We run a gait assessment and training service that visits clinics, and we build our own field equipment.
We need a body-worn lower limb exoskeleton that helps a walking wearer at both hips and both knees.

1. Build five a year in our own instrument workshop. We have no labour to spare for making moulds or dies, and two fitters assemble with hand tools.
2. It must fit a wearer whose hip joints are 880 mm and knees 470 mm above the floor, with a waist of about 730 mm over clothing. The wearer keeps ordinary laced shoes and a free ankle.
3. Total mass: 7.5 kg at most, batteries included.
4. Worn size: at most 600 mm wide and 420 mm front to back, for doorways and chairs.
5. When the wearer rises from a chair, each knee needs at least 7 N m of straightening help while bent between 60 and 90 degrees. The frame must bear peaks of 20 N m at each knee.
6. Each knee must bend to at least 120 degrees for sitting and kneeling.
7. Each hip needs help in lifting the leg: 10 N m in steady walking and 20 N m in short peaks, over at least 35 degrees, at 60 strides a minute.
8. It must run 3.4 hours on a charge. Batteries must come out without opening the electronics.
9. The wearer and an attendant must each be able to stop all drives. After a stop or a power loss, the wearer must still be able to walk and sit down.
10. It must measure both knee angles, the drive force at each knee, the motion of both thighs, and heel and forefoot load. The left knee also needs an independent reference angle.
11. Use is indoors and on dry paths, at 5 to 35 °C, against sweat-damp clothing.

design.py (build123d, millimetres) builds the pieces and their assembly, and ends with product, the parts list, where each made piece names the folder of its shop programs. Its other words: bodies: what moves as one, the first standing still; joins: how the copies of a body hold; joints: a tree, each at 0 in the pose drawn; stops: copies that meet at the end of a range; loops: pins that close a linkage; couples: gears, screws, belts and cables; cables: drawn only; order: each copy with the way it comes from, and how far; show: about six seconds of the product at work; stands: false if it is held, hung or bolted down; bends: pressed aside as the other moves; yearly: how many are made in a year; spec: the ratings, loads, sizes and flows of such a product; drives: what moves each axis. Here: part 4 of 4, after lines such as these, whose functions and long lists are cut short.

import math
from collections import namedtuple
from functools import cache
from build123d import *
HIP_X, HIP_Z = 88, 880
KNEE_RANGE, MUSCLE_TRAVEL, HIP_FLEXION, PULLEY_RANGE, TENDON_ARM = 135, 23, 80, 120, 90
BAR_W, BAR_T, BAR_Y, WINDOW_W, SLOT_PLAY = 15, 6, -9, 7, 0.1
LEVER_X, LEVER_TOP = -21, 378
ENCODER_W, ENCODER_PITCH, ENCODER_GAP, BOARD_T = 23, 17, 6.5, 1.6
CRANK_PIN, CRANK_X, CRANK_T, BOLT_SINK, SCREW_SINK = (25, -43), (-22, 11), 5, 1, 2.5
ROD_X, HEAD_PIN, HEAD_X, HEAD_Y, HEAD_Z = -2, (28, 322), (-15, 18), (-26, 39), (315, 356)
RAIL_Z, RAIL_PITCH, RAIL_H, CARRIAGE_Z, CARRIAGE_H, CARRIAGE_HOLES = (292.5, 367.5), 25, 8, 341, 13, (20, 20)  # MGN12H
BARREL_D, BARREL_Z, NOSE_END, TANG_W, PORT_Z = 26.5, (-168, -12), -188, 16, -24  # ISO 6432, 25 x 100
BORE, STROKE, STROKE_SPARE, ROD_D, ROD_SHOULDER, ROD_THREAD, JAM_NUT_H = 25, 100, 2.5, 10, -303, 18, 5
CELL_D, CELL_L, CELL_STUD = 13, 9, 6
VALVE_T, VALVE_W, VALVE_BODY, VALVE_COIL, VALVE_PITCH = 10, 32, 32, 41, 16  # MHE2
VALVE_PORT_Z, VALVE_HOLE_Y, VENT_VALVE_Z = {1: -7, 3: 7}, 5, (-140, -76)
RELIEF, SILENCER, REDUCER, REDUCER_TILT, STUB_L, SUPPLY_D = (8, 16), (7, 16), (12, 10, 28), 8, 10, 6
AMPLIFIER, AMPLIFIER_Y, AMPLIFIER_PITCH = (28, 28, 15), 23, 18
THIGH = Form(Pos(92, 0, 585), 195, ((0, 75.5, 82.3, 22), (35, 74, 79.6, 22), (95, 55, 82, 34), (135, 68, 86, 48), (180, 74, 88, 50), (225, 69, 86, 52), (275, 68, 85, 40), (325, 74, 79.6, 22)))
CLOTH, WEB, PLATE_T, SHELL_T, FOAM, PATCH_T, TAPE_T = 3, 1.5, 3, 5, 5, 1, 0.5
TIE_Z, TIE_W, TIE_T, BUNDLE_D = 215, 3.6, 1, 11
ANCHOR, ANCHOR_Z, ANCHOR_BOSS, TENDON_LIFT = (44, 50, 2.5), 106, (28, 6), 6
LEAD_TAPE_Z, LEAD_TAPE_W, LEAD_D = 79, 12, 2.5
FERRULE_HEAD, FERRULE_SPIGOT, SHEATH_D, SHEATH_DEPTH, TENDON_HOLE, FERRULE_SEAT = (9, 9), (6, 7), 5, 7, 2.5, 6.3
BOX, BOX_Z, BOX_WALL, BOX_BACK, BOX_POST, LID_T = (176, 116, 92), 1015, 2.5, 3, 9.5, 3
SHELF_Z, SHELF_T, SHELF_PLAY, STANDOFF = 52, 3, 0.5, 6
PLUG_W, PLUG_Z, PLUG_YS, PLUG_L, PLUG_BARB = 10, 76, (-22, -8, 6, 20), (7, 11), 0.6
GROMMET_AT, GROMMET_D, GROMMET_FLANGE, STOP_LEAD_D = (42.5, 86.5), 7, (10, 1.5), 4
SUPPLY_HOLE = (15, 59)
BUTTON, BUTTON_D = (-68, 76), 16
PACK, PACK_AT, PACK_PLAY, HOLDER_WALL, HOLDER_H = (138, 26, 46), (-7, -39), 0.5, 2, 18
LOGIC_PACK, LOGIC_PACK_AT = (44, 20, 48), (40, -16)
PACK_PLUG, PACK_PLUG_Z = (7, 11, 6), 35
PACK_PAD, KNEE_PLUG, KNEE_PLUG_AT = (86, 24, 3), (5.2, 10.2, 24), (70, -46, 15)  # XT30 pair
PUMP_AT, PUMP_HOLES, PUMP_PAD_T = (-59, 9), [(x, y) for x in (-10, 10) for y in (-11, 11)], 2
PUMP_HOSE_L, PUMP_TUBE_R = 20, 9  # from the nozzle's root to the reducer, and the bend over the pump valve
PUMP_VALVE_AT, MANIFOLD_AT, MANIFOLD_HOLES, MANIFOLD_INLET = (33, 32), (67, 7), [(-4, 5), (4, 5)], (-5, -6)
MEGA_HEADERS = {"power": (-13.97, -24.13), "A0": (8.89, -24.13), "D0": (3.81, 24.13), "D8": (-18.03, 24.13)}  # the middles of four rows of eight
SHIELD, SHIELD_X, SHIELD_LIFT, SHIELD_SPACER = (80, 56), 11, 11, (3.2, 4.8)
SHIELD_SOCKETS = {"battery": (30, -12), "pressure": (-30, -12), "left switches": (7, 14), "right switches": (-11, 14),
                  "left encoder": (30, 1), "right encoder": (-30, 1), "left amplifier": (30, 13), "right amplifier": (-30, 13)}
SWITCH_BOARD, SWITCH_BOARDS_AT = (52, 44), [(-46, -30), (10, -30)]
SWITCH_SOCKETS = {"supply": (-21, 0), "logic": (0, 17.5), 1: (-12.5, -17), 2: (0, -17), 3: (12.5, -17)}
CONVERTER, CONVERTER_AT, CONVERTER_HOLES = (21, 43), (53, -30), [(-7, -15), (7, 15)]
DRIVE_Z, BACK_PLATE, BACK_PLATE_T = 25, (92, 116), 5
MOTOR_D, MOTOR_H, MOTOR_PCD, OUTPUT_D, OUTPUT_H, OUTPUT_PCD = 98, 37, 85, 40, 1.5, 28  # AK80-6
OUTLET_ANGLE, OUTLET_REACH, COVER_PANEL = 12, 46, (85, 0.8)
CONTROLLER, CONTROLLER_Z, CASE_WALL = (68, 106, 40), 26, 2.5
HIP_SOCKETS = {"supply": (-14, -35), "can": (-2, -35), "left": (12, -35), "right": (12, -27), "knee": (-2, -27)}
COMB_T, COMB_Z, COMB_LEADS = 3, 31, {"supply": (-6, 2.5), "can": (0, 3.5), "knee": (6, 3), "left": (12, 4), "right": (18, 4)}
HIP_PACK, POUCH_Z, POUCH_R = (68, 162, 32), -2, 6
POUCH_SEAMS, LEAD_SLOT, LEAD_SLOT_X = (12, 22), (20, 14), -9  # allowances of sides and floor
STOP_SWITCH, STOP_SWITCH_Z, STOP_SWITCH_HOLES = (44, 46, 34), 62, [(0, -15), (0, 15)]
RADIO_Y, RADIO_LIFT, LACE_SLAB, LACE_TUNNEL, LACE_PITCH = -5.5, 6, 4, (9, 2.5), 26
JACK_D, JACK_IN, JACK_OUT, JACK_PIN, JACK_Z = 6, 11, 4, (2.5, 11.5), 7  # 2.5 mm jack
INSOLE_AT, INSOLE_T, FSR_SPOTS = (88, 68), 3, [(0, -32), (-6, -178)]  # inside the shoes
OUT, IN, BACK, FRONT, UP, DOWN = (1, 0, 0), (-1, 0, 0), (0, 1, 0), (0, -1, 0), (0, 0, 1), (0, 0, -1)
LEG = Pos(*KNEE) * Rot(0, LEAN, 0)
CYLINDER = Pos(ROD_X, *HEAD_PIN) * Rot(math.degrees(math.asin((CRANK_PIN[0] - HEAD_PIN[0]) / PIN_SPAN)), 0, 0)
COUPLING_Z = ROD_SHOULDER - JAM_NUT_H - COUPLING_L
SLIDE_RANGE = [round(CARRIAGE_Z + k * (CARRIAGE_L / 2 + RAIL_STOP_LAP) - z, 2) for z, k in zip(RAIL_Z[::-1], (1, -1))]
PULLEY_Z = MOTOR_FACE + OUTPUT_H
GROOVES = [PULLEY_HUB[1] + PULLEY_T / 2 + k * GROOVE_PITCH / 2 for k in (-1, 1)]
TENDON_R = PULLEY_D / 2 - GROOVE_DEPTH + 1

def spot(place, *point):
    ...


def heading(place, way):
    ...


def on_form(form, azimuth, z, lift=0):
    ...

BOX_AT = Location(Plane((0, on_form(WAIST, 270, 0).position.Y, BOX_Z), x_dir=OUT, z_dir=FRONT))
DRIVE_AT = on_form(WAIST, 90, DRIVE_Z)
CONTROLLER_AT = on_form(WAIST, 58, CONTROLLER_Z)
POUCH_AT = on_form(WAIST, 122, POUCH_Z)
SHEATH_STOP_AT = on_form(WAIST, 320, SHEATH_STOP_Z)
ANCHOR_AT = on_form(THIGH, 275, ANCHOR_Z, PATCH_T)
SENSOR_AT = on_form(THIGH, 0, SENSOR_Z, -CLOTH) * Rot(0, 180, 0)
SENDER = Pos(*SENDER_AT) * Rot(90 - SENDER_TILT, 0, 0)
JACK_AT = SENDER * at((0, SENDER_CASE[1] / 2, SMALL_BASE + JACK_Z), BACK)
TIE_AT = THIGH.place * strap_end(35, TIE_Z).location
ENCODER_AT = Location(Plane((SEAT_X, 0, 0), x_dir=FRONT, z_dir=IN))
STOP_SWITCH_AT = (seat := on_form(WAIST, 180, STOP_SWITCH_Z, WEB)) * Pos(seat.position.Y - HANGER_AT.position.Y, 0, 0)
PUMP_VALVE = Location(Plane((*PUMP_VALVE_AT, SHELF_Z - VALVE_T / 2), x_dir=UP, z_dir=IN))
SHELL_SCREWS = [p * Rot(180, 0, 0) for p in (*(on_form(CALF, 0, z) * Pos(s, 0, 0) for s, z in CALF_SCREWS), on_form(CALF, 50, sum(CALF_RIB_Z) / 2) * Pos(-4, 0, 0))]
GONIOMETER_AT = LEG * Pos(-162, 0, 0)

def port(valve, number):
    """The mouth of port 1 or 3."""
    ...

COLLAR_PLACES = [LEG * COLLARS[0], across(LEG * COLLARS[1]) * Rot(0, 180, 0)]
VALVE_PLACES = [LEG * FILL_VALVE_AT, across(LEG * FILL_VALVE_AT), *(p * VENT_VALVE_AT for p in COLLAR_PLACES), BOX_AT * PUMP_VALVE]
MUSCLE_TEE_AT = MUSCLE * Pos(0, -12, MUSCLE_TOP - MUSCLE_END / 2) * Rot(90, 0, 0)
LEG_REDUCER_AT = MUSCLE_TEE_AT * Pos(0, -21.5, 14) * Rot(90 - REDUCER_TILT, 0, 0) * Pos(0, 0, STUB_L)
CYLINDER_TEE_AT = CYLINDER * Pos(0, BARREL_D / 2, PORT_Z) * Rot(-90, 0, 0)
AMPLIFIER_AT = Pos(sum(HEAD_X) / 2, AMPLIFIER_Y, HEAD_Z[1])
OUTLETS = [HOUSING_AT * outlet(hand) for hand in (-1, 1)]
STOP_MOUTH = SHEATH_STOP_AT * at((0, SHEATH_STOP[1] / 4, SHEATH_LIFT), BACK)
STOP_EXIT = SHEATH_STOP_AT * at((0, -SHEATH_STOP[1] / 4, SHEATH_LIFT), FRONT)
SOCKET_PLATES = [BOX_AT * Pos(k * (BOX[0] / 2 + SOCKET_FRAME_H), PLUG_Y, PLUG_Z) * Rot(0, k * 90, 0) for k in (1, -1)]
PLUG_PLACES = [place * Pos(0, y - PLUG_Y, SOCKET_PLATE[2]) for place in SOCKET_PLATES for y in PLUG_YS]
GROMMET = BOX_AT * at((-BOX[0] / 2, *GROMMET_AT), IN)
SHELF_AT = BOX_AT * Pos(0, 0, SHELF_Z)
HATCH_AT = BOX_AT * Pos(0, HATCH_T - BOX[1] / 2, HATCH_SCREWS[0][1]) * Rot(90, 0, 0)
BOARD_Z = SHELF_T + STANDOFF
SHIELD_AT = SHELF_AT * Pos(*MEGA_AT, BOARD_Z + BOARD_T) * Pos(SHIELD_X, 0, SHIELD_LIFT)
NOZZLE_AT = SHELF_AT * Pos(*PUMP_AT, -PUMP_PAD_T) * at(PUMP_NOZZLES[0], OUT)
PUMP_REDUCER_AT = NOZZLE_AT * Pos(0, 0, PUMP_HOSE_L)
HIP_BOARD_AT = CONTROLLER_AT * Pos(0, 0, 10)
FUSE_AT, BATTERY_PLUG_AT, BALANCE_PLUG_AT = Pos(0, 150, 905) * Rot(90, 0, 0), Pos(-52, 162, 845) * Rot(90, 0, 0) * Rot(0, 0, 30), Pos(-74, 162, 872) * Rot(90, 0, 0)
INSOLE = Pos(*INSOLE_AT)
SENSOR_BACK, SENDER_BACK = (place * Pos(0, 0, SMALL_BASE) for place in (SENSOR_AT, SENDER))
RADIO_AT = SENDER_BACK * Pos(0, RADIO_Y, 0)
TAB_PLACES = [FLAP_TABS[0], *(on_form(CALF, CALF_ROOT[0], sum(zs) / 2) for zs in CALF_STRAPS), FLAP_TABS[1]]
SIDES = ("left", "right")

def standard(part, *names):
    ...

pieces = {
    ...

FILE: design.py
    **standard("ISO4762 M4x12", "Rail stop screw"),
    **standard("ISO4762 M4x14", "Pulley screw"),
    **standard("ISO7380 M3x6", "Belt screw"),  # Belt screw, thread lock: the cloth under it settles
    **standard("ISO7380 M3x8", "Manifold screw", "Lid screw"),
    **standard("ISO7380 M3x10", "Pump screw", "Stop switch screw"),
    **standard("ISO7380 M4x8", "Plate screw"),
    **standard("ISO7380 M4x12", "Crank screw"),
    **standard("ISO7380 M4x16", "Hinge bar screw", "Shank lever screw", "Bracket screw"),
    **standard("ISO7380 M4x20", "Crank bolt"),
    **standard("ISO7380 M4x35", "Stack screw"),
    **standard("ISO10642 M3x8", "Housing screw", "Head screw", "Hatch screw", "Valve bracket screw"),
    **standard("ISO10642 M3x10", "Actuator screw", "Dial screw"),
    **standard("ISO10642 M4x12", "Shell screw"),
    **standard("ISO10642 M4x16", "Stop screw"),
    **standard("TAPPING 2.2x6.5", "Encoder corner screw", "Sensor screw", "Radio screw"),
    **standard("TAPPING 2.2x9.5", "Sensor shell screw"),
    **standard("TAPPING 2.2x13", "Transmitter screw"),
    **standard("TAPPING 2.9x9.5", "Hip board screw", "Board screw", "Shelf screw", "Socket plate screw"),
    **standard("TAPPING 2.9x22", "Shield screw"),
    **{name: {"bought": "TAPPING 2.9x9.5", "finish": "blackened steel"} for name in ("Cover screw", "Controller lid screw")},
}

# Copies of a piece in each leg, where there is more than one.
PER_LEG = {"Knee bush": 2, "Encoder screw": 3, "Stop screw": 2, "Hinge bar screw": 2, "Stack screw": 2, "Stack dowel": 2, "Rail screw": 3, "Rail stop": 2, "Rail stop screw": 2, "Head screw": 4,
           "Amplifier screw": 2, "Fill valve screw": 2, "Collar insert": 3, "Vent valve screw": 2, "Clevis pin": 2, "E-clip": 2, "Shank lever screw": 2, "Crank bolt": 2,
           "Bracket insert": 3, "Bracket screw": 3, "Shell insert": 5, "Shell screw": 5, "Plate screw": 3, "Hook tab": 4, "Sensor screw": 2, "Sensor shell screw": 4, "Force sensor": 2,
           "Radio screw": 2, "Transmitter screw": 4, "Dial screw": 3, "Valve bracket screw": 2, "Fill valve insert": 2, "Socket plate screw": 2}
LOOM_PLUGS = ("Loom plug", "Vent plug", "Fill plug", "Amplifier plug")


def copies(name, count):
    return [f"{name}-{k + 1}" for k in range(count)]


def of(s, *names):
    """The copies on side s (0 left, 1 right): a small first letter names a handed piece, (name, k) one of several."""
    found = []
    for name in names:
        if isinstance(name, tuple):
            found.append(f"{name[0]}-{name[1] + s * PER_LEG.get(name[0], 1)}")
        elif name[0].islower():
            found.append(f"{SIDES[s].title()} {name}-1")
        else:
            found += [f"{name}-{s * PER_LEG.get(name, 1) + k + 1}" for k in range(PER_LEG.get(name, 1))]
    return found


def point(s, place, *p):
    x, y, z = spot(place, *p)
    return [round(-x if s else x, 3), round(y, 3), round(z, 3)]


def direction(s, place, way):
    x, y, z = heading(place, way)
    return [round(-x if s else x, 6), round(y, 6), round(z, 6)]


def knee_axis(s):
    return [-v if s else v for v in direction(s, LEG, OUT)]


def leg_bodies(s):
    name = SIDES[s]
    return {
        f"{name} thigh": of(s, "thigh knuckle", "Knee bush", "Encoder bracket", "Encoder board", "Encoder screw", "Encoder corner screw", "Extension stop", "Stop buffer", "Stop screw",
                            "Hinge bar", "Hinge bar screw", "Lever spacer", "Stack dowel", "Thigh lever", "Muscle mount", "Stack screw", "Rail", "Rail screw", "Rail stop", "Rail stop screw", "Muscle foot", "Muscle membrane", "Valve body", "Valve coil",
                            "Relief valve", "Valve bracket", "Valve bracket screw", "Fill valve insert", "Fill valve screw",
                            "thigh plate", "Plate screw", "Cable tie", "thigh wrap", "lower thigh strap", "upper thigh strap", "wrap flap", ("Hook tab", 1), ("Hook tab", 4), "anchor patch", "Lead tape", "Tendon anchor", "Tension dial", "Dial screw",
                            "Sensor base", "Inertial sensor", "Sensor screw", "Sensor shell", "Sensor shell screw", "Lower hanger") + ["Upper goniometer band-1", "Goniometer upper arm-1"] * (s == 0),
        f"{name} head": of(s, "Carriage", "head block", "Head screw", "Muscle head", "Muscle nut", "Muscle tee", "Tube reducer", "Load cell amplifier", "Amplifier screw", ("Clevis pin", 1), ("E-clip", 1)),
        f"{name} barrel": of(s, "Cylinder barrel", "Cylinder tee", "Valve collar", "Collar insert", "Collar screw", ("Valve body", 3), ("Valve coil", 3), "Silencer", "Vent valve screw"),
        f"{name} rod": of(s, "Piston rod", "Jam nut", "Rod coupling", "Load cell", "Rod eye", "Eye bush"),
        # Insole and transmitter ride on the shoe; the ankle is the wearer's, so they are counted with the shank
        f"{name} shank": of(s, "shank knuckle", "Knee pin", "Encoder magnet", "Knee washer", "Knee nut", "Shank lever", "Shank lever screw", "outer crank", "inner crank",
                            "Crank bolt", "Crank screw", ("Clevis pin", 2), ("E-clip", 2), "calf bracket", "Bracket insert", "Bracket screw", "calf shell", "Shell insert", "Shell screw", "calf pad",
                            "lower calf strap", "upper calf strap", ("Hook tab", 2), ("Hook tab", 3), "Insole", "Force sensor", "insole lead", "Transmitter base", "Transmitter cell", "Radio module", "Radio screw",
                            "Transmitter shell", "Insole jack", "Transmitter screw") + ["Lower goniometer band-1", "Goniometer lower arm-1"] * (s == 0),
    }


def leg_joins(s):
    join = lambda how, first, *others: [[of(s, first)[0], other, how] for other in of(s, *others)]
    return [
        *join("press", "Lever spacer", "Stack dowel"), *join("press", "Rod eye", "Eye bush"), *join("clamp", "Valve collar", "Cylinder barrel"),
        *join("glue", "Knee pin", "Encoder magnet"), *join("glue", "Extension stop", "Stop buffer"), *join("glue", "calf shell", "calf pad"), *join("glue", "Insole", "Force sensor", "insole lead"),
        *join("glue", "Transmitter base", "Transmitter cell"), *join("glue", "Transmitter shell", "Insole jack"),
        *join("glue", "Sheath stop", ("Sheath ferrule", 3), "Tendon eyelet"), [*of(s, "Sheath ferrule"), "Pulley housing-1", "glue"], *join("tie", "thigh plate", "Cable tie"),
        *join("glue", "calf shell", ("Hook tab", 2), ("Hook tab", 3)), *join("sew", "wrap flap", ("Hook tab", 1), ("Hook tab", 4)), *join("snap", "Socket plate", *LOOM_PLUGS),
        *join("sew", "thigh wrap", "anchor patch", "Sensor base"), *join("sew", "anchor patch", "Tendon anchor"), *join("glue", "Lever spacer", "Lead tape"), *([copy, "Hip belt-1", "sew"] for copy in of(s, "Upper hanger", "Sheath stop")),
        *join("press", "thigh knuckle", "Knee bush"), *join("press", "shank knuckle", "Knee pin"),
        # Plugs are pushed into their collets and jack, and pull out again
        *join("press", "Valve body", "Relief valve"), *join("press", ("Valve body", 3), "Silencer"), *join("press", "Insole jack", "insole lead"),
        # Inserts are knurled and set hot
        *join("press", "Valve collar", "Collar insert"), *join("press", "Valve bracket", "Fill valve insert"), *join("press", "calf bracket", "Bracket insert", "Shell insert"),
        # Removable thread lock, which also sets the way the muscle's port faces
        *join("glue", "Rod coupling", "Piston rod"), *join("glue", "Load cell", "Rod coupling", "Rod eye"), *join("glue", "Muscle foot", "Muscle mount"), *join("glue", "Muscle head", "Muscle nut"),
        # Webbing is looped through a slot and round the rim, and sewn back onto itself
        *join("tie", "thigh plate", "lower thigh strap", "upper thigh strap", "Lower hanger"), *join("sew", "Buckle", "Lower hanger"),
        # The buckle's ladder lock, and hook and loop, which peels apart
        *join("sew", "Buckle", "Upper hanger"), *join("sew", "lower calf strap", ("Hook tab", 2)), *join("sew", "upper calf strap", ("Hook tab", 3)),
        *join("sew", "thigh wrap", "lower thigh strap", "upper thigh strap"), *join("sew", "wrap flap", "lower thigh strap", "upper thigh strap"),
    ]


def leg_joints(s):
    name, hip = SIDES[s], round(PULLEY_RANGE * TENDON_R / TENDON_ARM)
    return [
        # The wearer's own ball joint, free every way, at which hangers, looms and tendons bend; only its assisted axis is listed
        {"name": f"{name} hip", "type": "hinge", "on": "pelvis", "moves": f"{name} thigh", "at": point(s, Pos(), HIP_X, 0, HIP_Z), "axis": IN, "range": [-hip - 1, HIP_FLEXION], "flexes": of(s, "Lower hanger")[0]},
        # Knee and slide share the 100 mm stroke: it gives 107 degrees with the muscle charged to 3.3 bar, and all 135 under 1.5 bar. Before the piston bottoms, the controller
        # drops the coils, as either stop button does, and the muscle empties and gives its 18 mm back. "after" only holds the other joint still
        {"name": f"{name} knee", "type": "hinge", "on": f"{name} thigh", "moves": f"{name} shank", "at": point(s, LEG, 0, 0, 0), "axis": knee_axis(s), "range": [0, KNEE_RANGE], "after": {f"{name} muscle slide": 0}},
        {"name": f"{name} muscle slide", "type": "slide", "on": f"{name} thigh", "moves": f"{name} head", "at": point(s, LEG, LEVER_X, BAR_Y, CARRIAGE_Z), "axis": direction(s, LEG, DOWN), "range": SLIDE_RANGE, "holds_by": "load", "after": {f"{name} knee": 0}},
        {"name": f"{name} cylinder pivot", "type": "hinge", "on": f"{name} head", "moves": f"{name} barrel", "at": point(s, LEG, ROD_X, *HEAD_PIN), "axis": knee_axis(s), "range": [-4, 6]},
        {"name": f"{name} piston", "type": "slide", "on": f"{name} barrel", "moves": f"{name} rod", "at": point(s, LEG * CYLINDER, 0, 0, NOSE_END), "axis": direction(s, LEG * CYLINDER, UP), "range": [-STROKE_SPARE, STROKE - STROKE_SPARE]},
    ]


def put(names, way=None, travel=40):
    return {"put": list(names), **({"from": list(way), "travel": travel} if way else {})}


def laid(name, how="threaded"):
    return {"put": [name], "in_place": how}


def group(name, *steps):
    return {"group": name, "steps": list(steps)}


def leg_order(s):
    name = SIDES[s]
    add_on = lambda way, travel, *names, place=LEG: put(of(s, *names), direction(s, place, way), travel)
    fit = lambda part, way, travel: put([f"@{name} {part}"], direction(s, LEG, way), travel)
    collar = lambda way, travel, *names: put(of(s, *names), direction(0, COLLAR_PLACES[s], way), travel)
    along = lambda way, travel, *names: add_on(way, travel, *names, place=LEG * CYLINDER)
    first = lambda *names: put(of(s, *names))
    in_shell = lambda piece: [add_on(UP, 15, *((piece, k) for k in ks), place=SHELL_SCREWS[ks[0] - 1]) for ks in ((1, 2, 3, 4), (5,))]
    return [
        group(f"{name} stop", first("Extension stop"), add_on(BACK, 10, "Stop buffer")),
        group(f"{name} fill valve", first("Valve bracket"), add_on(OUT, 15, "Fill valve insert"), add_on(OUT, 20, "Valve body", "Valve coil"), add_on(OUT, 25, "Fill valve screw"), add_on(FRONT, 15, "Relief valve")),
        group(f"{name} lever", first("Thigh lever"), add_on(OUT, 20, "Rail"), add_on(OUT, 20, "Rail screw"), add_on(UP, 50, "Carriage"), add_on(OUT, 20, "Rail stop"), add_on(OUT, 20, "Rail stop screw"),
              fit("fill valve", OUT, 20), add_on(OUT, 15, "Valve bracket screw")),
        group(f"{name} spacer", first("Lever spacer"), add_on(OUT, 30, "Stack dowel")),
        group(f"{name} muscle", first("Muscle foot", "Muscle membrane", "Muscle head"), add_on(DOWN, 25, "Muscle mount"), add_on(FRONT, 20, "Muscle tee"), add_on(UP, 30, "head block"), add_on(UP, 40, "Muscle nut"),
              add_on(UP, 20, "Load cell amplifier"), add_on(UP, 30, "Amplifier screw")),
        group(f"{name} collar", first("Valve collar"), collar(BACK, 15, "Collar insert")),
        group(f"{name} eye", first("Rod eye"), add_on(OUT, 15, "Eye bush")),
        group(f"{name} cylinder", first("Cylinder barrel", "Piston rod"), put([f"@{name} collar"], direction(s, LEG * CYLINDER, DOWN), 280), collar(FRONT, 20, "Collar screw"),
              collar(BACK, 20, ("Valve body", 3), ("Valve coil", 3)), collar(BACK, 25, "Vent valve screw"), collar(OUT, 15, "Silencer"), along(BACK, 20, "Cylinder tee"), along(DOWN, 25, "Jam nut"), along(DOWN, 25, "Rod coupling"),
              along(DOWN, 15, "Load cell"), put([f"@{name} eye"], direction(s, LEG * CYLINDER, DOWN), 15)),
        group(f"{name} calf cuff", first("calf bracket"), add_on(OUT, 15, "Bracket insert"), *in_shell("Shell insert"), add_on(UP, 12, "calf shell", place=SHELL_SCREWS[0]),
              *in_shell("Shell screw"), add_on(UP, 160, "calf pad", place=Pos()), add_on(UP, 10, ("Hook tab", 2), ("Hook tab", 3), place=TAB_PLACES[1]), *(laid(c) for c in of(s, "lower calf strap", "upper calf strap"))),
        group(f"{name} anchor", first("Tendon anchor"), add_on(UP, 15, "Tension dial", place=ANCHOR_AT), add_on(DOWN, 15, "Dial screw", place=ANCHOR_AT)),
        group(f"{name} sensor", first("Sensor base"), *(add_on(UP, 20, piece, place=SENSOR_AT) for piece in ("Inertial sensor", "Sensor screw", "Sensor shell")), add_on(DOWN, 15, "Sensor shell screw", place=SENSOR_AT)),
        group(f"{name} leg", first("thigh knuckle"), add_on(IN, 15, ("Knee bush", 1)), add_on(OUT, 15, ("Knee bush", 2)),
              add_on(IN, 45, "Knee pin"), add_on(OUT, 30, "shank knuckle"), add_on(OUT, 15, "Knee washer"), add_on(OUT, 15, "Knee nut"), add_on(IN, 10, "Encoder magnet"),
              add_on(IN, 15, "Encoder bracket"), add_on(IN, 15, "Encoder board"), add_on(IN, 20, "Encoder screw", "Encoder corner screw"), fit("stop", FRONT, 15), add_on(FRONT, 20, "Stop screw"),
              add_on(OUT, 15, "Hinge bar"), add_on(OUT, 25, "Hinge bar screw"), add_on(OUT, 15, "Shank lever"), add_on(OUT, 20, "Shank lever screw"), fit("spacer", IN, 20), fit("lever", IN, 30),
              fit("muscle", OUT, 45), add_on(OUT, 40, "Stack screw"), add_on(OUT, 35, "Head screw"), add_on(FRONT, 15, "Tube reducer"), fit("cylinder", BACK, 45), add_on(OUT, 45, ("Clevis pin", 1)),
              add_on(IN, 30, "inner crank"), add_on(OUT, 20, "outer crank"), add_on(OUT, 40, "Crank bolt", "Crank screw"), add_on(OUT, 45, ("Clevis pin", 2)),
              add_on(IN, 20, "E-clip"), fit("calf cuff", IN, 15), add_on(OUT, 20, "Bracket screw"), add_on(IN, 30, "thigh plate"), add_on(IN, 15, "Plate screw"),
              add_on(OUT, 15, "Buckle"), *(laid(c) for c in of(s, "lower thigh strap", "upper thigh strap", "Lower hanger")), *(laid(c, "wound") for c in of(s, "thigh wrap", "anchor patch", "wrap flap", "Lead tape")), add_on(BACK, 10, ("Hook tab", 1), ("Hook tab", 4)),
              laid(*of(s, "Cable tie"), "tied"), fit("anchor", FRONT, 15), fit("sensor", IN, 10),
              *([put(["Goniometer upper arm-1", "Goniometer lower arm-1"], FRONT, 10), laid("Upper goniometer band-1", "wound"), laid("Lower goniometer band-1", "wound")] if s == 0 else [])),
        group(f"{name} shoe unit", first("Transmitter base"), *(add_on(UP, 25, piece, place=SENDER) for piece in ("Transmitter cell", "Radio module", "Radio screw", "Transmitter shell")),
              add_on(DOWN, 15, "Transmitter screw", place=SENDER), add_on(BACK, 12, "Insole jack", place=SENDER), add_on(BACK, 12, "insole lead", place=SENDER), add_on(DOWN, 10, "Insole", place=Pos()), add_on(UP, 10, "Force sensor", place=Pos())),
    ]


def onto(place, way, travel, *names):
    return put([c for n in names for c in ([n] if isinstance(n, str) else copies(*n))], direction(0, place, way), travel)


order = [
    group("drive", put(["Drive back plate-1"]), onto(DRIVE_AT, UP, 50, "Hip actuator case-1", "Hip actuator output-1"), onto(DRIVE_AT, DOWN, 15, ("Actuator screw", 4)),
          onto(DRIVE_AT, UP, 20, "Pulley housing-1"), onto(DRIVE_AT, UP, 30, ("Housing screw", 4)), *(onto(OUTLETS[k], UP, 15, f"Sheath ferrule-{k + 1}") for k in (0, 1)),
          onto(DRIVE_AT, UP, 30, ("Pulley dowel", 3)), onto(DRIVE_AT, UP, 30, "Tendon pulley-1"), *(onto(DRIVE_AT, UP, 30, (name, 6)) for name in ("Pulley washer", "Pulley screw")),
          onto(DRIVE_AT, UP, 15, "Pulley cover-1"), onto(DRIVE_AT, UP, 15, ("Cover screw", 4))),
    group("controller", put(["Controller case-1"]), onto(CONTROLLER_AT, DOWN, 10, ("Belt insert", 4)), onto(CONTROLLER_AT, UP, 40, "Hip controller board-1"), onto(CONTROLLER_AT, UP, 40, ("Hip board screw", 4)),
          onto(CONTROLLER_AT, UP, 30, "Cable comb-1"), onto(CONTROLLER_AT, UP, 15, "Controller lid-1"), onto(CONTROLLER_AT, UP, 15, ("Controller lid screw", 4))),
    group("shield", put(["Controller shield-1"]), onto(BOX_AT, DOWN, 10, ("Pin header", len(MEGA_HEADERS)))),
    group("shelf", put(["Box shelf-1"]), onto(BOX_AT, DOWN, 15, "Pump pad-1", "Battery pad-2"), onto(BOX_AT, DOWN, 20, "Air pump-1", "Manifold-1"), onto(BOX_AT, UP, 15, ("Pump screw", 4), ("Manifold screw", 2)),
          onto(BOX_AT, BACK, 15, "Pressure sensor-1"), onto(BOX_AT, DOWN, 15, "Valve body-5", "Valve coil-5"), onto(BOX_AT, DOWN, 20, ("Pump valve screw", 2)), onto(BOX_AT, UP, 10, ("Pump valve nut", 2)),
          onto(BOX_AT, UP, 15, "Knee controller-1", ("Switch board", 2), "Step-up converter-1"), onto(BOX_AT, UP, 20, ("Board screw", 11)),
          onto(BOX_AT, UP, 15, ("Shield spacer", 2)), onto(BOX_AT, UP, 15, "@shield"), onto(BOX_AT, UP, 30, ("Shield screw", 2)),
          onto(BOX_AT, OUT, 15, "Hose clip-1"), onto(BOX_AT, DOWN, 15, "Tube reducer-3")),
    *(group(f"{SIDES[s]} sockets", put(of(s, "Socket plate")), onto(SOCKET_PLATES[s], UP, 15, *of(s, *LOOM_PLUGS))) for s in (0, 1)),
    group("logic pack", put(["Logic battery-1"]), onto(BOX_AT, UP, 10, "Pull tab-1")),
    group("hatch", put(["Battery hatch-1"]), onto(HATCH_AT, DOWN, 10, "Battery pad-1")),
    group("box", put(["Control box-1"]), onto(BOX_AT, UP, 10, ("Lid insert", 4)), onto(BOX_AT, FRONT, 10, ("Hatch insert", 2)), onto(BOX_AT, UP, 90, "@shelf"), onto(BOX_AT, UP, 45, ("Shelf screw", 4)),
          *(onto(SOCKET_PLATES[s], UP, 15, *names) for s in (0, 1) for names in ([f"@{SIDES[s]} sockets"], of(s, "Socket plate screw"))), onto(BOX_AT, UP, 15, "Lead grommet-1"), onto(BOX_AT, BACK, 30, "Stop button-1"),
          {"put": ["Button nut-1"], "path": [[0, 0, -24], [0, -30, 0]]}, onto(BOX_AT, UP, 15, "Box lid-1"), onto(BOX_AT, UP, 15, ("Lid screw", 4)),
          onto(BOX_AT, FRONT, 60, "@logic pack"), onto(BOX_AT, FRONT, 40, "Knee battery-1", "Knee battery plug-1"), onto(BOX_AT, FRONT, 10, "@hatch"), onto(BOX_AT, FRONT, 15, ("Hatch screw", 2))),
    group("pouch", put(["Battery pouch-1"]), onto(POUCH_AT, BACK, 170, "Hip battery-1"), onto(POUCH_AT, BACK, 170, "Pouch flap-1"), onto(POUCH_AT, UP, 10, "Hook tab-9")),
    *leg_order(0), *leg_order(1),
    put(["Hip belt-1"]), laid("Belt binding-1", "wound"), onto(DRIVE_AT, UP, 20, "@drive"), onto(CONTROLLER_AT, UP, 20, "@controller"),
    *(onto(place, DOWN, 15, *copies(name, 8)[k:k + 4]) for k, place in ((0, DRIVE_AT), (4, CONTROLLER_AT)) for name in ("Belt washer", "Belt screw")),
    laid("Belt pad-1", "wound"), onto(POUCH_AT, UP, 20, "@pouch"),
    *(put(of(s, piece), direction(s, place, UP), 15) for s in (0, 1) for piece, place in (("Sheath stop", SHEATH_STOP_AT), (("Sheath ferrule", 3), STOP_MOUTH), ("Tendon eyelet", STOP_EXIT))),
    onto(BOX_AT, UP, 20, "@box"), laid("Waist strap-1"),
    *(step for s in (0, 1) for step in (put([f"@{SIDES[s]} leg"], FRONT, 40), laid(of(s, "Upper hanger")[0]), put([f"@{SIDES[s]} shoe unit"], FRONT, 40))),
    onto(STOP_SWITCH_AT, UP, 20, "Hip stop switch-1"), onto(STOP_SWITCH_AT, DOWN, 15, "Belt washer-9", "Belt washer-10"), onto(STOP_SWITCH_AT, DOWN, 20, ("Stop switch screw", 2)),
    put(["Fuse holder-1", "Battery plug-1", "Balance plug-1"], BACK, 30),
]

# Supply rails
#   11.1 V, 5 A fuse in the knee battery -> XT30 -> red stop button -> stop lead -> hip stop switch -> back through the stop lead to the step-up converter,
#     to channel 3 of the right switch board (pump, 1.3 A) and through the looms to both load cell amplifiers; and on from the switch to the relay in the fuse holder.
#     Both stops latch and lie in series: either one cuts pump, valves and hip actuator; the valves fall open, and cylinders and muscles empty.
#   24 V, 2 A from the converter -> both switch boards: channels 1 and 2 work each leg's vent and fill valve through its loom,
#     channel 3 of the left board the pump valve (52 mA each). In the socket of channel 3 the pump valve's plug takes the 24 V pole, the pump's the 11.1 V pole.
#   5 V, 1 A from the logic battery -> controller shield (0.5 A fuse) -> the knee controller's 5V pin, the Bluetooth receiver, the pressure sensor, and through the looms each encoder.
#     The shield's keyed sockets: D2 to D4 the left switch board, D5 to D7 the right; A0 the pressure sensor; A1 and A6 the right and left encoder, A2 and A5 their PGO pins;
#     A3 and A4 the right and left amplifier, whose return it also carries. The receiver hears both shoe transmitters, and passes the four foot forces to D10 as a serial line.
#   14.8 V from the hip battery -> XT60 -> 10 A fuse -> relay -> hip actuator (own driver and encoder, 1.5 mm2 cores), and by a 2 A fuse the hip controller board.
#   3.3 V, 1 A from the hip controller board -> CAN pair to the actuator, both inertial sensors, the goniometer. No joint has a brake.
#     The board's keyed sockets: the supply JST XH with 2 poles, CAN JST PH with 3, each inertial sensor JST PH with 4 and the same pins, the goniometer JST ZE with 3.
#   3.7 V from each transmitter's cell -> radio module -> jack -> the two force sensors of its insole, each against a pull-up of the module.
# Air: pump -> 6 mm hose -> reducer -> pump valve (2 to 1) -> manifold with its 5.5 bar relief -> 6 mm tube -> each muscle -> reducer -> fill valve (1 to 2) -> cylinder -> vent valve (1 to 2) -> silencer.
#   All five valves are normally open, and each holds its store of air at port 1. With its coil on, the pump valve vents the pump at 3, the fill valve joins the cylinder
#   to the 8 bar relief in its port 3, and the vent valve shuts the cylinder. Coils on: fill alone, free swing; vent alone, extension; both, air spring; none, all empty.
#   The pump charges a muscle in 6 s. Both muscles and their lines are one store, which the controller caps at 2 bar in walking, and charges higher only for rising from a chair.
# In walking the cylinders keep their air from step to step. Each leg's valves run this cycle
#   1 Heel strike, by the insole: the fill valve opens for 0.12 s and tops up the cylinder, whose chamber is short while the knee is bent.
#   2 Stance: both valves are shut, and the air expands as it straightens the knee.
#   3 Knee at its straightest, by the encoder: the vent valve lets off only what the pump has made good, in a pulse of 0.01 to 0.15 s that the store's pressure sensor trims.
#   4 Swing: the vent valve is shut, and the bending knee compresses the rest. While the load cell reads more than the store's pressure, the fill valve returns air to the muscles.
#   The vent valve stays open only to reset, for a free swing, or at a stop.
SLEEVE, AIR, RED, ARAMID = "black rubber", "#2f7fe0 plastic air hose", "#c0281e plastic", "light grey cord"
LOOM = [(126, -172, 1002), (152, -152, 985), (205, -80, 900), (246, -20, 825), (258, 22, 756), (242, 84, 738), (206, 92, 750)]

BUNDLE = [spot(TIE_AT, x, y, WEB + PLATE_T + BUNDLE_D / 2 + lift) for x, y, lift in ((-30, 14, 10), (-14, 0, 0), (16, 0, 0))]
SHEATH_BOW = [(140, 112, 1115), (148, 50, 1185), (112, -55, 1130)]
WIRE_Z, SOCKET_H, COIL_END, PORT_Y = BOX[2] - 3, 7, (0, 5, VALVE_BODY / 2 + VALVE_COIL), VALVE_W / 2


def cable(d, finish, *runs, ease=1000):
    """Runs are (body, corner, corner, ...); each corner is eased over a length, or as far as the next one lets it."""
    bends = [(run[0], Vector(p)) for run in runs for p in run[1:]]
    through = []
    for k, ((first, a), (second, b)) in enumerate(zip(bends, bends[1:])):
        way, span, ends = (b - a).normalized(), (b - a).length, (k == 0, k == len(bends) - 2)
        lost = min(ease, span if any(ends) else span / 2)
        start, end = 0 if ends[0] else lost, span if ends[1] else span - lost
        for body, t in [(first, start), (second, end)] if end - start > 0.5 else [(second if ends[1] else first, start)]:
            through.append([body, [round(v, 2) for v in a + way * t], [round(v, 4) for v in way]])
    return {"d": d, "finish": finish, "through": through}


def along(place, *points, s=0):
    return [point(s, place, *p) for p in points]


def leg_cables(s):
    thigh, head, barrel, rod, shank = (f"{SIDES[s]} {link}" for link in ("thigh", "head", "barrel", "rod", "shank"))
    world, leg, fill, vent = (lambda *p: along(Pos(), *p, s=s)), (lambda *p: along(LEG, *p, s=s)), VALVE_PLACES[s], VALVE_PLACES[2 + s]
    muscle_tee, cylinder_tee = (lambda *ys: along(LEG * MUSCLE_TEE_AT, *((0, y, 14) for y in ys), s=s)), (lambda *ys: along(LEG * CYLINDER_TEE_AT, *((0, y, 12) for y in ys), s=s))
    loom = [("pelvis", *world(*LOOM[:3])), (thigh, *world(*LOOM[3:]))]
    tied = (thigh, *world(*BUNDLE))
    lead = lambda k, *runs: cable(LEAD_D, SLEEVE, ("pelvis", *along(PLUG_PLACES[4 * s + k], (0, 0, PLUG_L[1]), (0, 0, PLUG_L[1] + 9))), *loom, tied, *runs)
    coil = lambda valve, rise: along(valve, (*COIL_END[:2], COIL_END[2] + rise), COIL_END)
    supply = [[(78.5, 7, 29), (108, 5, 36)], [(55.5, 7, 29), (24, 9, 26), (0, 24, 26), (-33, 22, 26), (-33, 20, 68), (-70, *SUPPLY_HOLE), (-108, *SUPPLY_HOLE)]][s]
    reducer = lambda *zs: along(LEG * LEG_REDUCER_AT, *((0, 0, z) for z in zs), s=s)
    hand, groove = 2 * s - 1, GROOVES[1 - s]
    # These points hold the tendon in its groove at rest, and keep their order while it unwinds by up to 100 degrees
    turns = [(body, DRIVE_AT * Rot(0, 0, hand * (30 - turn) - 90)) for body, turn in (("pulley", 0), ("pulley", 30), ("pelvis", 130), ("pelvis", 160))]
    wound = [[body, point(0, place, TENDON_R, 0, PULLEY_Z + groove), direction(0, place, (0, -hand, 0))] for body, place in turns]
    seat = (0, 0, FERRULE_HEAD[1] - SHEATH_DEPTH)
    bowden = cable(SHEATH_D, SLEEVE, ("pelvis", *along(OUTLETS[s], seat, (0, 0, 45)), *world(*SHEATH_BOW), *along(STOP_MOUTH, (0, 0, 50), seat, s=s)))
    drop = cable(1.5, ARAMID, ("pelvis", *along(STOP_EXIT, (0, 0, 0), (0, 0, 12), s=s)),
                 (thigh, point(s, on_form(THIGH, 275, THIGH.height, TENDON_LIFT)), *along(ANCHOR_AT, (0, 12, TENDON_LIFT), s=s)), ease=8)
    return [
        cable(14, SLEEVE, *loom),
        cable(BUNDLE_D, SLEEVE, (thigh, *world(*LOOM[-2:], *BUNDLE[:2], spot(TIE_AT, 6, 0, WEB + PLATE_T + BUNDLE_D / 2)))),
        lead(0, (thigh, *leg((-25, 14, 280), (-24, 11, 190), (-25, 11, 106), (-31, 2, 98), *((LEVER_X - BAR_T - LEAD_D / 2, BAR_Y, LEAD_TAPE_Z + z) for z in (13, LEAD_TAPE_W / 2, -LEAD_TAPE_W / 2, -22)), (-50, -3, 42), (-32, 0, 30)), point(s, LEG * ENCODER_AT, 0, ENCODER_W / 2, ENCODER_GAP + BOARD_T + 1.5))),
        lead(1, (thigh, *leg((-24, 24, 295), (-22, 62, 286))), (barrel, *along(vent, *[[(-4, -16, 88)], [(-20, -14, 10), (-18, -10, 84)]][s]), *coil(vent, 28))),
        lead(2, (thigh, *leg((-23, 18, 280), (-23, 16, 200), (-19, 14, 146)), *coil(fill, 22))),
        lead(3, (head, *leg((-22, 24, 376), (-24, 72, 376)), *along(LEG * AMPLIFIER_AT, (-4, 46, 8), (-4, AMPLIFIER[1] / 2, 8), s=s))),
        cable(2, SLEEVE, (rod, *along(LEG * CYLINDER * Pos(0, 0, COUPLING_Z - CELL_L / 2), (0, CELL_D / 2 + 2, 0), (0, 24, 0), (-8, 26, 50), s=s)),
              (barrel, *along(LEG * CYLINDER, (-18, 12, -200), (-18, 10, -20), s=s)), (head, *leg((-22, 46, 345)), *along(LEG * AMPLIFIER_AT, (4, 34, 8), (4, AMPLIFIER[1] / 2, 8), s=s))),
        cable(SUPPLY_D, AIR, ("pelvis", *along(BOX_AT, *supply)), *loom, tied, (thigh, *leg((-18, 16, 398), (-17, -38, 394))), (head, *muscle_tee(42, 15))),
        cable(SUPPLY_D, AIR, (head, *muscle_tee(-15, -24), *reducer(0, 10))),
        cable(4, AIR, (head, *reducer(REDUCER[2] - 8, REDUCER[2] + 45)), (thigh, *leg((-8, -82, 196)), *along(port(fill, 1), (0, 0, 28), (0, 0, -7)))),
        cable(4, AIR, (thigh, *along(fill, (0, PORT_Y - 4, 0), (0, PORT_Y + 34, 0)), *leg((-20, 12, 262), (-19, 9, 300))), (head, *leg((-19, 9, 366), (-19, 36, 372))), (barrel, *cylinder_tee(-66, -11))),
        cable(4, AIR, (barrel, *cylinder_tee(11, 28), *along(vent, *[[(-12, -PORT_Y - 16, 66)], [(-8, -PORT_Y - 20, -32)]][s]), *along(port(vent, 1), (0, 0, 17), (0, 0, -7)))),
        bowden,
        {"d": 1.5, "finish": ARAMID, "through": [*wound, ["pelvis", point(0, OUTLETS[s], 0, 0, -OUTLET_REACH), direction(0, OUTLETS[s], UP)], *bowden["through"], *drop["through"]]},
        *(cable(1, finish, (shank, *along(RADIO_AT, (6 * k, 17.5, 2.2), (6 * k, 26.5, 2.2), (6 * k, 26.5, 9), (4 * k, 18, 9), s=s))) for k, finish in ((-1, RED), (1, SLEEVE))),
        *(cable(0.8, SLEEVE, (shank, *along(JACK_AT, (0, 0, -JACK_IN), s=s), *along(RADIO_AT, (1.5 * k, 23.8, 12.5), (-8 - 1.2 * k, 14 - 2.5 * k, 12.5), (-10, 14 - 2.5 * k, RADIO_LIFT + BOARD_T), s=s))) for k in (-1, 0, 1)),
        *(cable(0.6, SLEEVE, (shank, *along(INSOLE * Pos(0, 0, INSOLE_T + 0.4), (x, y, 0), (12, (y - 70) / 2, 0), (18, -70, 0), s=s))) for x, y in FSR_SPOTS),
    ]


def box_cables():
    """Leads rise out of their sockets and cross under the lid; both batteries' are long enough to be plugged outside the hatch."""
    top, in_box = SHELF_Z + BOARD_Z + BOARD_T, lambda place, *points: [spot(BOX_AT.inverse() * place, *p) for p in points]
    rise = lambda x, y, high=SOCKET_H: [(x, y, top + high), (x, y, WIRE_Z)]
    switch = lambda s, name: rise(*(a + b for a, b in zip(SWITCH_BOARDS_AT[1 - s], SWITCH_SOCKETS[name])))
    shield = lambda name, x=0: in_box(SHIELD_AT * Pos(*SHIELD_SOCKETS[name]), (x, 0, BOARD_T + SOCKET_H - 1), (x, 0, WIRE_Z - top - SHIELD_LIFT))
    converter = lambda x, y: rise(CONVERTER_AT[0] + x, CONVERTER_AT[1] + y, 0)
    live, minus = converter(-8, -8), converter(8, -8)
    plug = lambda s, k: in_box(PLUG_PLACES[4 * s + k], (0, 0, -PLUG_L[0]), (0, 0, -PLUG_L[0] - 8))
    button = lambda x: [(BUTTON[0] + x, BOX[1] / 2 - y, BUTTON[1]) for y in (24, 38)]
    grommet = in_box(GROMMET, (0, 0, -BOX_WALL), (0, 0, -BOX_WALL - 6))
    knee_plug = lambda y, k: in_box(BOX_AT * Pos(*KNEE_PLUG_AT), *((0, y, KNEE_PLUG[2] / 2 + k * (KNEE_PLUG[2] / 2 + z)) for z in (0, 8)))
    pack_end = lambda y: [(PACK_AT[0] + PACK[0] / 2 + x, PACK_AT[1] + y, 20) for x in (0, 5)]
    battery = lambda y: [*knee_plug(y, 1), (74, -32 + y, 44), (81, -12, 10), (80, -26 + y, 8), (73, -38 + y, 44), (73, -38 + y, WIRE_Z)]
    logic = lambda y: [(LOGIC_PACK_AT[0] + LOGIC_PACK[0] / 2 + PACK_PLUG[0] + x, LOGIC_PACK_AT[1] + y, BOX_BACK + PACK_PLUG_Z) for x in (0, 8)]
    window = lambda y, z: [(-35, y, z), (-35, y, WIRE_Z)]
    wire = lambda d, finish, start, end: cable(d, finish, ("pelvis", *along(BOX_AT, *start, *end[::-1])), ease=12)
    tube = lambda d, *points, **more: cable(d, AIR, ("pelvis", *along(BOX_AT, *points)), **more)
    valve = lambda y, z, *reaches: in_box(VALVE_PLACES[4], *((0, y * (PORT_Y + reach), z) for reach in reaches))
    feed, = in_box(PUMP_REDUCER_AT, (0, 0, REDUCER[2] - 8))
    mouth, crown = valve(1, 0, -4, 1.5 + PUMP_TUBE_R)
    return [
        *(wire(2, finish, pack_end(6 + y), knee_plug(y, -1)) for y, finish in ((2.5, RED), (-2.5, SLEEVE))),
        wire(2, RED, battery(2.5), button(3)), wire(2, SLEEVE, battery(-2.5), minus),
        wire(1.5, RED, button(-3), grommet), wire(1.5, RED, grommet, live), wire(1.5, SLEEVE, grommet, minus),
        cable(STOP_LEAD_D, SLEEVE, ("pelvis", *along(GROMMET, (0, 0, -BOX_WALL), (0, 0, 30)), (-158, -80, 1010), *along(STOP_SWITCH_AT, (12, -70, 17), (2, -STOP_SWITCH[1] / 2 - 16, 17)))),
        *(wire(3, SLEEVE, converter(8 - 16 * s, 8), switch(s, "supply")) for s in (0, 1)), wire(2, RED, live, switch(1, "supply")),
        *(wire(2.5, SLEEVE, shield(f"{SIDES[s]} switches"), switch(s, "logic")) for s in (0, 1)),
        *(wire(2.5, SLEEVE, switch(s, k), plug(s, k)) for s in (0, 1) for k in (1, 2)),
        *(wire(2.5, SLEEVE, shield(f"{SIDES[s]} {name}"), plug(s, k)) for s in (0, 1) for name, k in (("encoder", 0), ("amplifier", 3))), *(wire(1.5, RED, live, plug(s, 3)) for s in (0, 1)),
        wire(3, SLEEVE, [(-20, PUMP_AT[1] + 4, 29), (-20, 22, 36), *window(13, 44)], switch(1, 3)),
        wire(3, SLEEVE, [spot(PUMP_VALVE, *COIL_END), *window(37, SHELF_Z - VALVE_T / 2)], switch(0, 3)),
        wire(3, SLEEVE, [(MANIFOLD_AT[0], 45, 33), (MANIFOLD_AT[0], 54, 33), (-10, 44, 33), *window(30, 33)], shield("pressure")),
        *(wire(1.5, finish, [*logic(y), (82, -20 + y, 22), (78, -30 + y, 22), (73 + y / 2, -33, 42), (73 + y / 2, -33, WIRE_Z)], shield("battery", y)) for y, finish in ((-1.3, RED), (1.3, SLEEVE))),
        tube(SUPPLY_D, *in_box(NOZZLE_AT, (0, 0, 0), (0, 0, PUMP_HOSE_L + 10))),
        tube(4, feed, (crown.X, feed.Y, feed.Z), (crown.X, crown.Y, feed.Z), crown, mouth, ease=PUMP_TUBE_R),
        tube(4, *valve(-1, VALVE_PORT_Z[1], -4, 14), *in_box(SHELF_AT * Pos(*MANIFOLD_AT), (-11.5, *MANIFOLD_INLET))),
    ]


def hip_cables():
    def socket_lead(name, shift=0):
        corner, hole = Vector(*HIP_SOCKETS[name], COMB_Z), Vector(COMB_LEADS[name][0] + shift, CASE_WALL + (COMB_T - CONTROLLER[1]) / 2, COMB_Z)
        return along(HIP_BOARD_AT, (*HIP_SOCKETS[name], BOARD_T + SOCKET_H)) + along(CONTROLLER_AT, corner, hole + (hole - corner).normalized() * 18, hole + (0, -55, 0))
    actuator = lambda x: along(DRIVE_AT, *((x, -MOTOR_D / 2 - y, BACK_PLATE_T + 8) for y in (6, 18)))
    fuse = lambda x, k: along(FUSE_AT, (x, k * 17, 8), (x, k * 30, 8))
    plug = lambda x, k: along(BATTERY_PLUG_AT, (x, k * 13, 4), (x, k * 26, 4))
    battery = lambda x: along(POUCH_AT, *((LEAD_SLOT_X + x, -HIP_PACK[1] / 2 - y, 2 * WEB + HIP_PACK[2] / 2) for y in (0, 10)))
    sensor = lambda s: along(SENSOR_BACK, (-45, 0, 7.5), (-10, 0, 7.5), s=s)
    return [
        *(cable(3, finish, ("pelvis", *battery(-4 - x / 2), *plug(x, 1)[::-1])) for x, finish in ((-4, RED), (4, SLEEVE))),
        *(cable(3, finish, ("pelvis", *plug(x, -1), (-15, 156, 808 + x), (14 + x, 146, 850), *fuse(5 + x, -1)[::-1])) for x, finish in ((-4, RED), (4, SLEEVE))),
        cable(2, RED, ("pelvis", *battery(4), *along(BALANCE_PLUG_AT, (0, 12, 3), (0, 5, 3)))),
        cable(5, SLEEVE, ("pelvis", *fuse(-7, -1), (20, 138, 800)), ("right thigh", (-30, 125, 715), (-150, 110, 720), (-172, 78, 850)), ("pelvis", *along(STOP_SWITCH_AT, (-10, -72, 26), (0, -STOP_SWITCH[1] / 2 - 16, 17)))),
        *(cable(3, finish, ("pelvis", *fuse(x, 1), *actuator(-x)[::-1])) for x, finish in ((-8, RED), (-3, SLEEVE))),
        cable(2.5, SLEEVE, ("pelvis", *socket_lead("supply"), (45, 140, 880), (25, 142, 945), *fuse(8, 1)[::-1])),
        *(cable(1.5, finish, ("pelvis", *socket_lead("can", 0.8 * (x - 1)), (92, 140, 862 + x), (55, 140, 868 + x), (22, 128, 905 + x), *actuator(-5 - x)[::-1])) for x, finish in ((0, "#2fa070 plastic"), (2, "white plastic"))),
        cable(4, SLEEVE, ("pelvis", *socket_lead("left"), (62, 135, 820)), ("left thigh", (72, 112, 690), (20, 92, 570), (35, 84, 508), (105, 84, 503), *sensor(0))),
        cable(4, SLEEVE, ("pelvis", *socket_lead("right"), (50, 135, 820), (48, 125, 660), (10, 110, 530)), ("right thigh", (-70, 90, 495), (-135, 72, 520), *sensor(1))),
        cable(3, SLEEVE, ("pelvis", *socket_lead("knee"), (40, 135, 830), (-8, 120, 745)), ("left thigh", (50, 108, 660), (-25, 100, 590), (-35, 96, 660), (12, 84, 655), (16, 40, 560), *along(GONIOMETER_AT, (-11, 0, 55), (-11, 0, 34)))),
    ]


cables = [*leg_cables(0), *leg_cables(1), *box_cables(), *hip_cables()]

GAIT = [(0, 0, 0, 18, 18, 0.6), (27, 60, 5, 17, 17, 0.5), (74, 10, 25, 15, 15, 0.5), (0, 5, 55, 17, 17, 0.5), (-74, 25, 10, 15, 15, 0.5), (0, 55, 5, 17, 17, 0.5), (74, 10, 25, 15, 15, 0.5),
        (-90, 15, 90, 18, 18, 1), (90, 90, 15, 18, 18, 1.1), (0, 0, 0, 0, 0, 0.7)]

product = {
    "name": "Hip-knee exoskeleton, worn",
    "yearly": 5,
    "pieces": pieces,
    "bodies": {"pelvis": ["Hip belt-1"], "pulley": ["Hip actuator output-1", "Tendon pulley-1", *copies("Pulley dowel", 3), *copies("Pulley washer", 6), *copies("Pulley screw", 6)], **leg_bodies(0), **leg_bodies(1)},
    "joins": [
        *leg_joins(0), *leg_joins(1),
        # The dowels slide into the output flange with retaining compound, which spares its bearing a press
        *([c, "Hip actuator output-1", "glue"] for c in copies("Pulley dowel", 3)),
        ["Battery pad-1", "Battery hatch-1", "glue"], ["Battery pad-2", "Box shelf-1", "glue"], ["Pull tab-1", "Logic battery-1", "glue"],
        ["Belt pad-1", "Hip belt-1", "glue"], ["Cable comb-1", "Controller case-1", "glue"],
        ["Pouch flap-1", "Hip belt-1", "sew"], ["Battery pouch-1", "Pouch flap-1", "sew"], ["Hook tab-9", "Pouch flap-1", "sew"], ["Belt binding-1", "Hip belt-1", "sew"],
        ["Goniometer upper arm-1", "Upper goniometer band-1", "sew"], ["Goniometer lower arm-1", "Lower goniometer band-1", "sew"],
        # Inserts are knurled and set hot
        *([c, "Controller case-1", "press"] for c in copies("Belt insert", 4)),
        *([c, "Control box-1", "press"] for c in copies("Lid insert", 4) + copies("Hatch insert", 2)),
        *([c, "Controller shield-1", "solder"] for c in copies("Pin header", len(MEGA_HEADERS))),
        # The waist strap is threaded through the box; it fastens with hook and loop
        ["Waist strap-1", "Hip belt-1", "sew"], ["Waist strap-1", "Control box-1", "sew"],
        # Self-adhesive hook-and-loop tape, which peels apart
        ["Goniometer upper arm-1", "Left thigh wrap-1", "glue"], ["Goniometer lower arm-1", "Left upper calf strap-1", "glue"],
    ],
    "joints": [
        {"name": "hip pulley", "type": "hinge", "on": "pelvis", "moves": "pulley", "at": point(0, DRIVE_AT, 0, 0, PULLEY_Z), "axis": FRONT, "range": [-PULLEY_RANGE, PULLEY_RANGE]},
        *leg_joints(0), *leg_joints(1),
    ],
    "loops": [{"between": [f"{name} rod", f"{name} shank"], "at": point(s, LEG, ROD_X, *CRANK_PIN), "axis": knee_axis(s)} for s, name in enumerate(SIDES)],
    # A tendon only pulls: the other goes slack, and the wearer may swing either leg further than the pulley winds
    "couples": [{"follows": f"{name} hip", "drive": "hip pulley", "ratio": round((-1) ** s * TENDON_R / TENDON_ARM, 3), "cable": True} for s, name in enumerate(SIDES)],
    "stops": [
        *({"joint": f"{name} knee", "at": 0, "between": of(s, "shank knuckle", "Stop buffer")} for s, name in enumerate(SIDES)),
        *({"joint": f"{name} muscle slide", "at": end, "between": of(s, "Carriage", ("Rail stop", k))} for s, name in enumerate(SIDES) for end, k in zip(SLIDE_RANGE, (2, 1))),
    ],
    "drives": [
        {"joint": "hip pulley", "by": ["Hip actuator case-1", "Hip actuator output-1"], "rated": 6, "peak": 12, "speed": 1400},
        # Extension only: 7 N m from muscles charged to 3.3 bar, 20 N m with 8 bar in the shut cylinder; the wearer bends the knee
        *({"joint": f"{name} knee", "by": of(s, "Cylinder barrel", "Piston rod"), "rated": 7, "peak": 20, "speed": 260} for s, name in enumerate(SIDES)),
    ],
    "bends": [["Upper goniometer band-1", "Left calf shell-1"]],
    "cables": cables,
    "order": order,
    "show": [{"move": dict(zip(("hip pulley", "left knee", "right knee", "left muscle slide", "right muscle slide"), pose)), "seconds": seconds} for *pose, seconds in GAIT],
    "stands": False,
    # The volts are the hip battery's; the hours are those of the pump on the 11.1 V knee battery
    "spec": {"grams": 7000, "volts": 14.8, "run_hours": 3.4,
             "flows": [{"of": "air", "bar": 3.3, "in": point(s, LEG * CYLINDER_TEE_AT, 0, -14, 12), "out": point(s, LEG * CYLINDER, 0, 0, PORT_Z - 30), "bore": 2.5} for s in (0, 1)],
             "loads": [*({"joint": f"{name} knee", "newton_metres": 20} for name in SIDES), {"joint": "hip pulley", "newton_metres": 12}]},
}
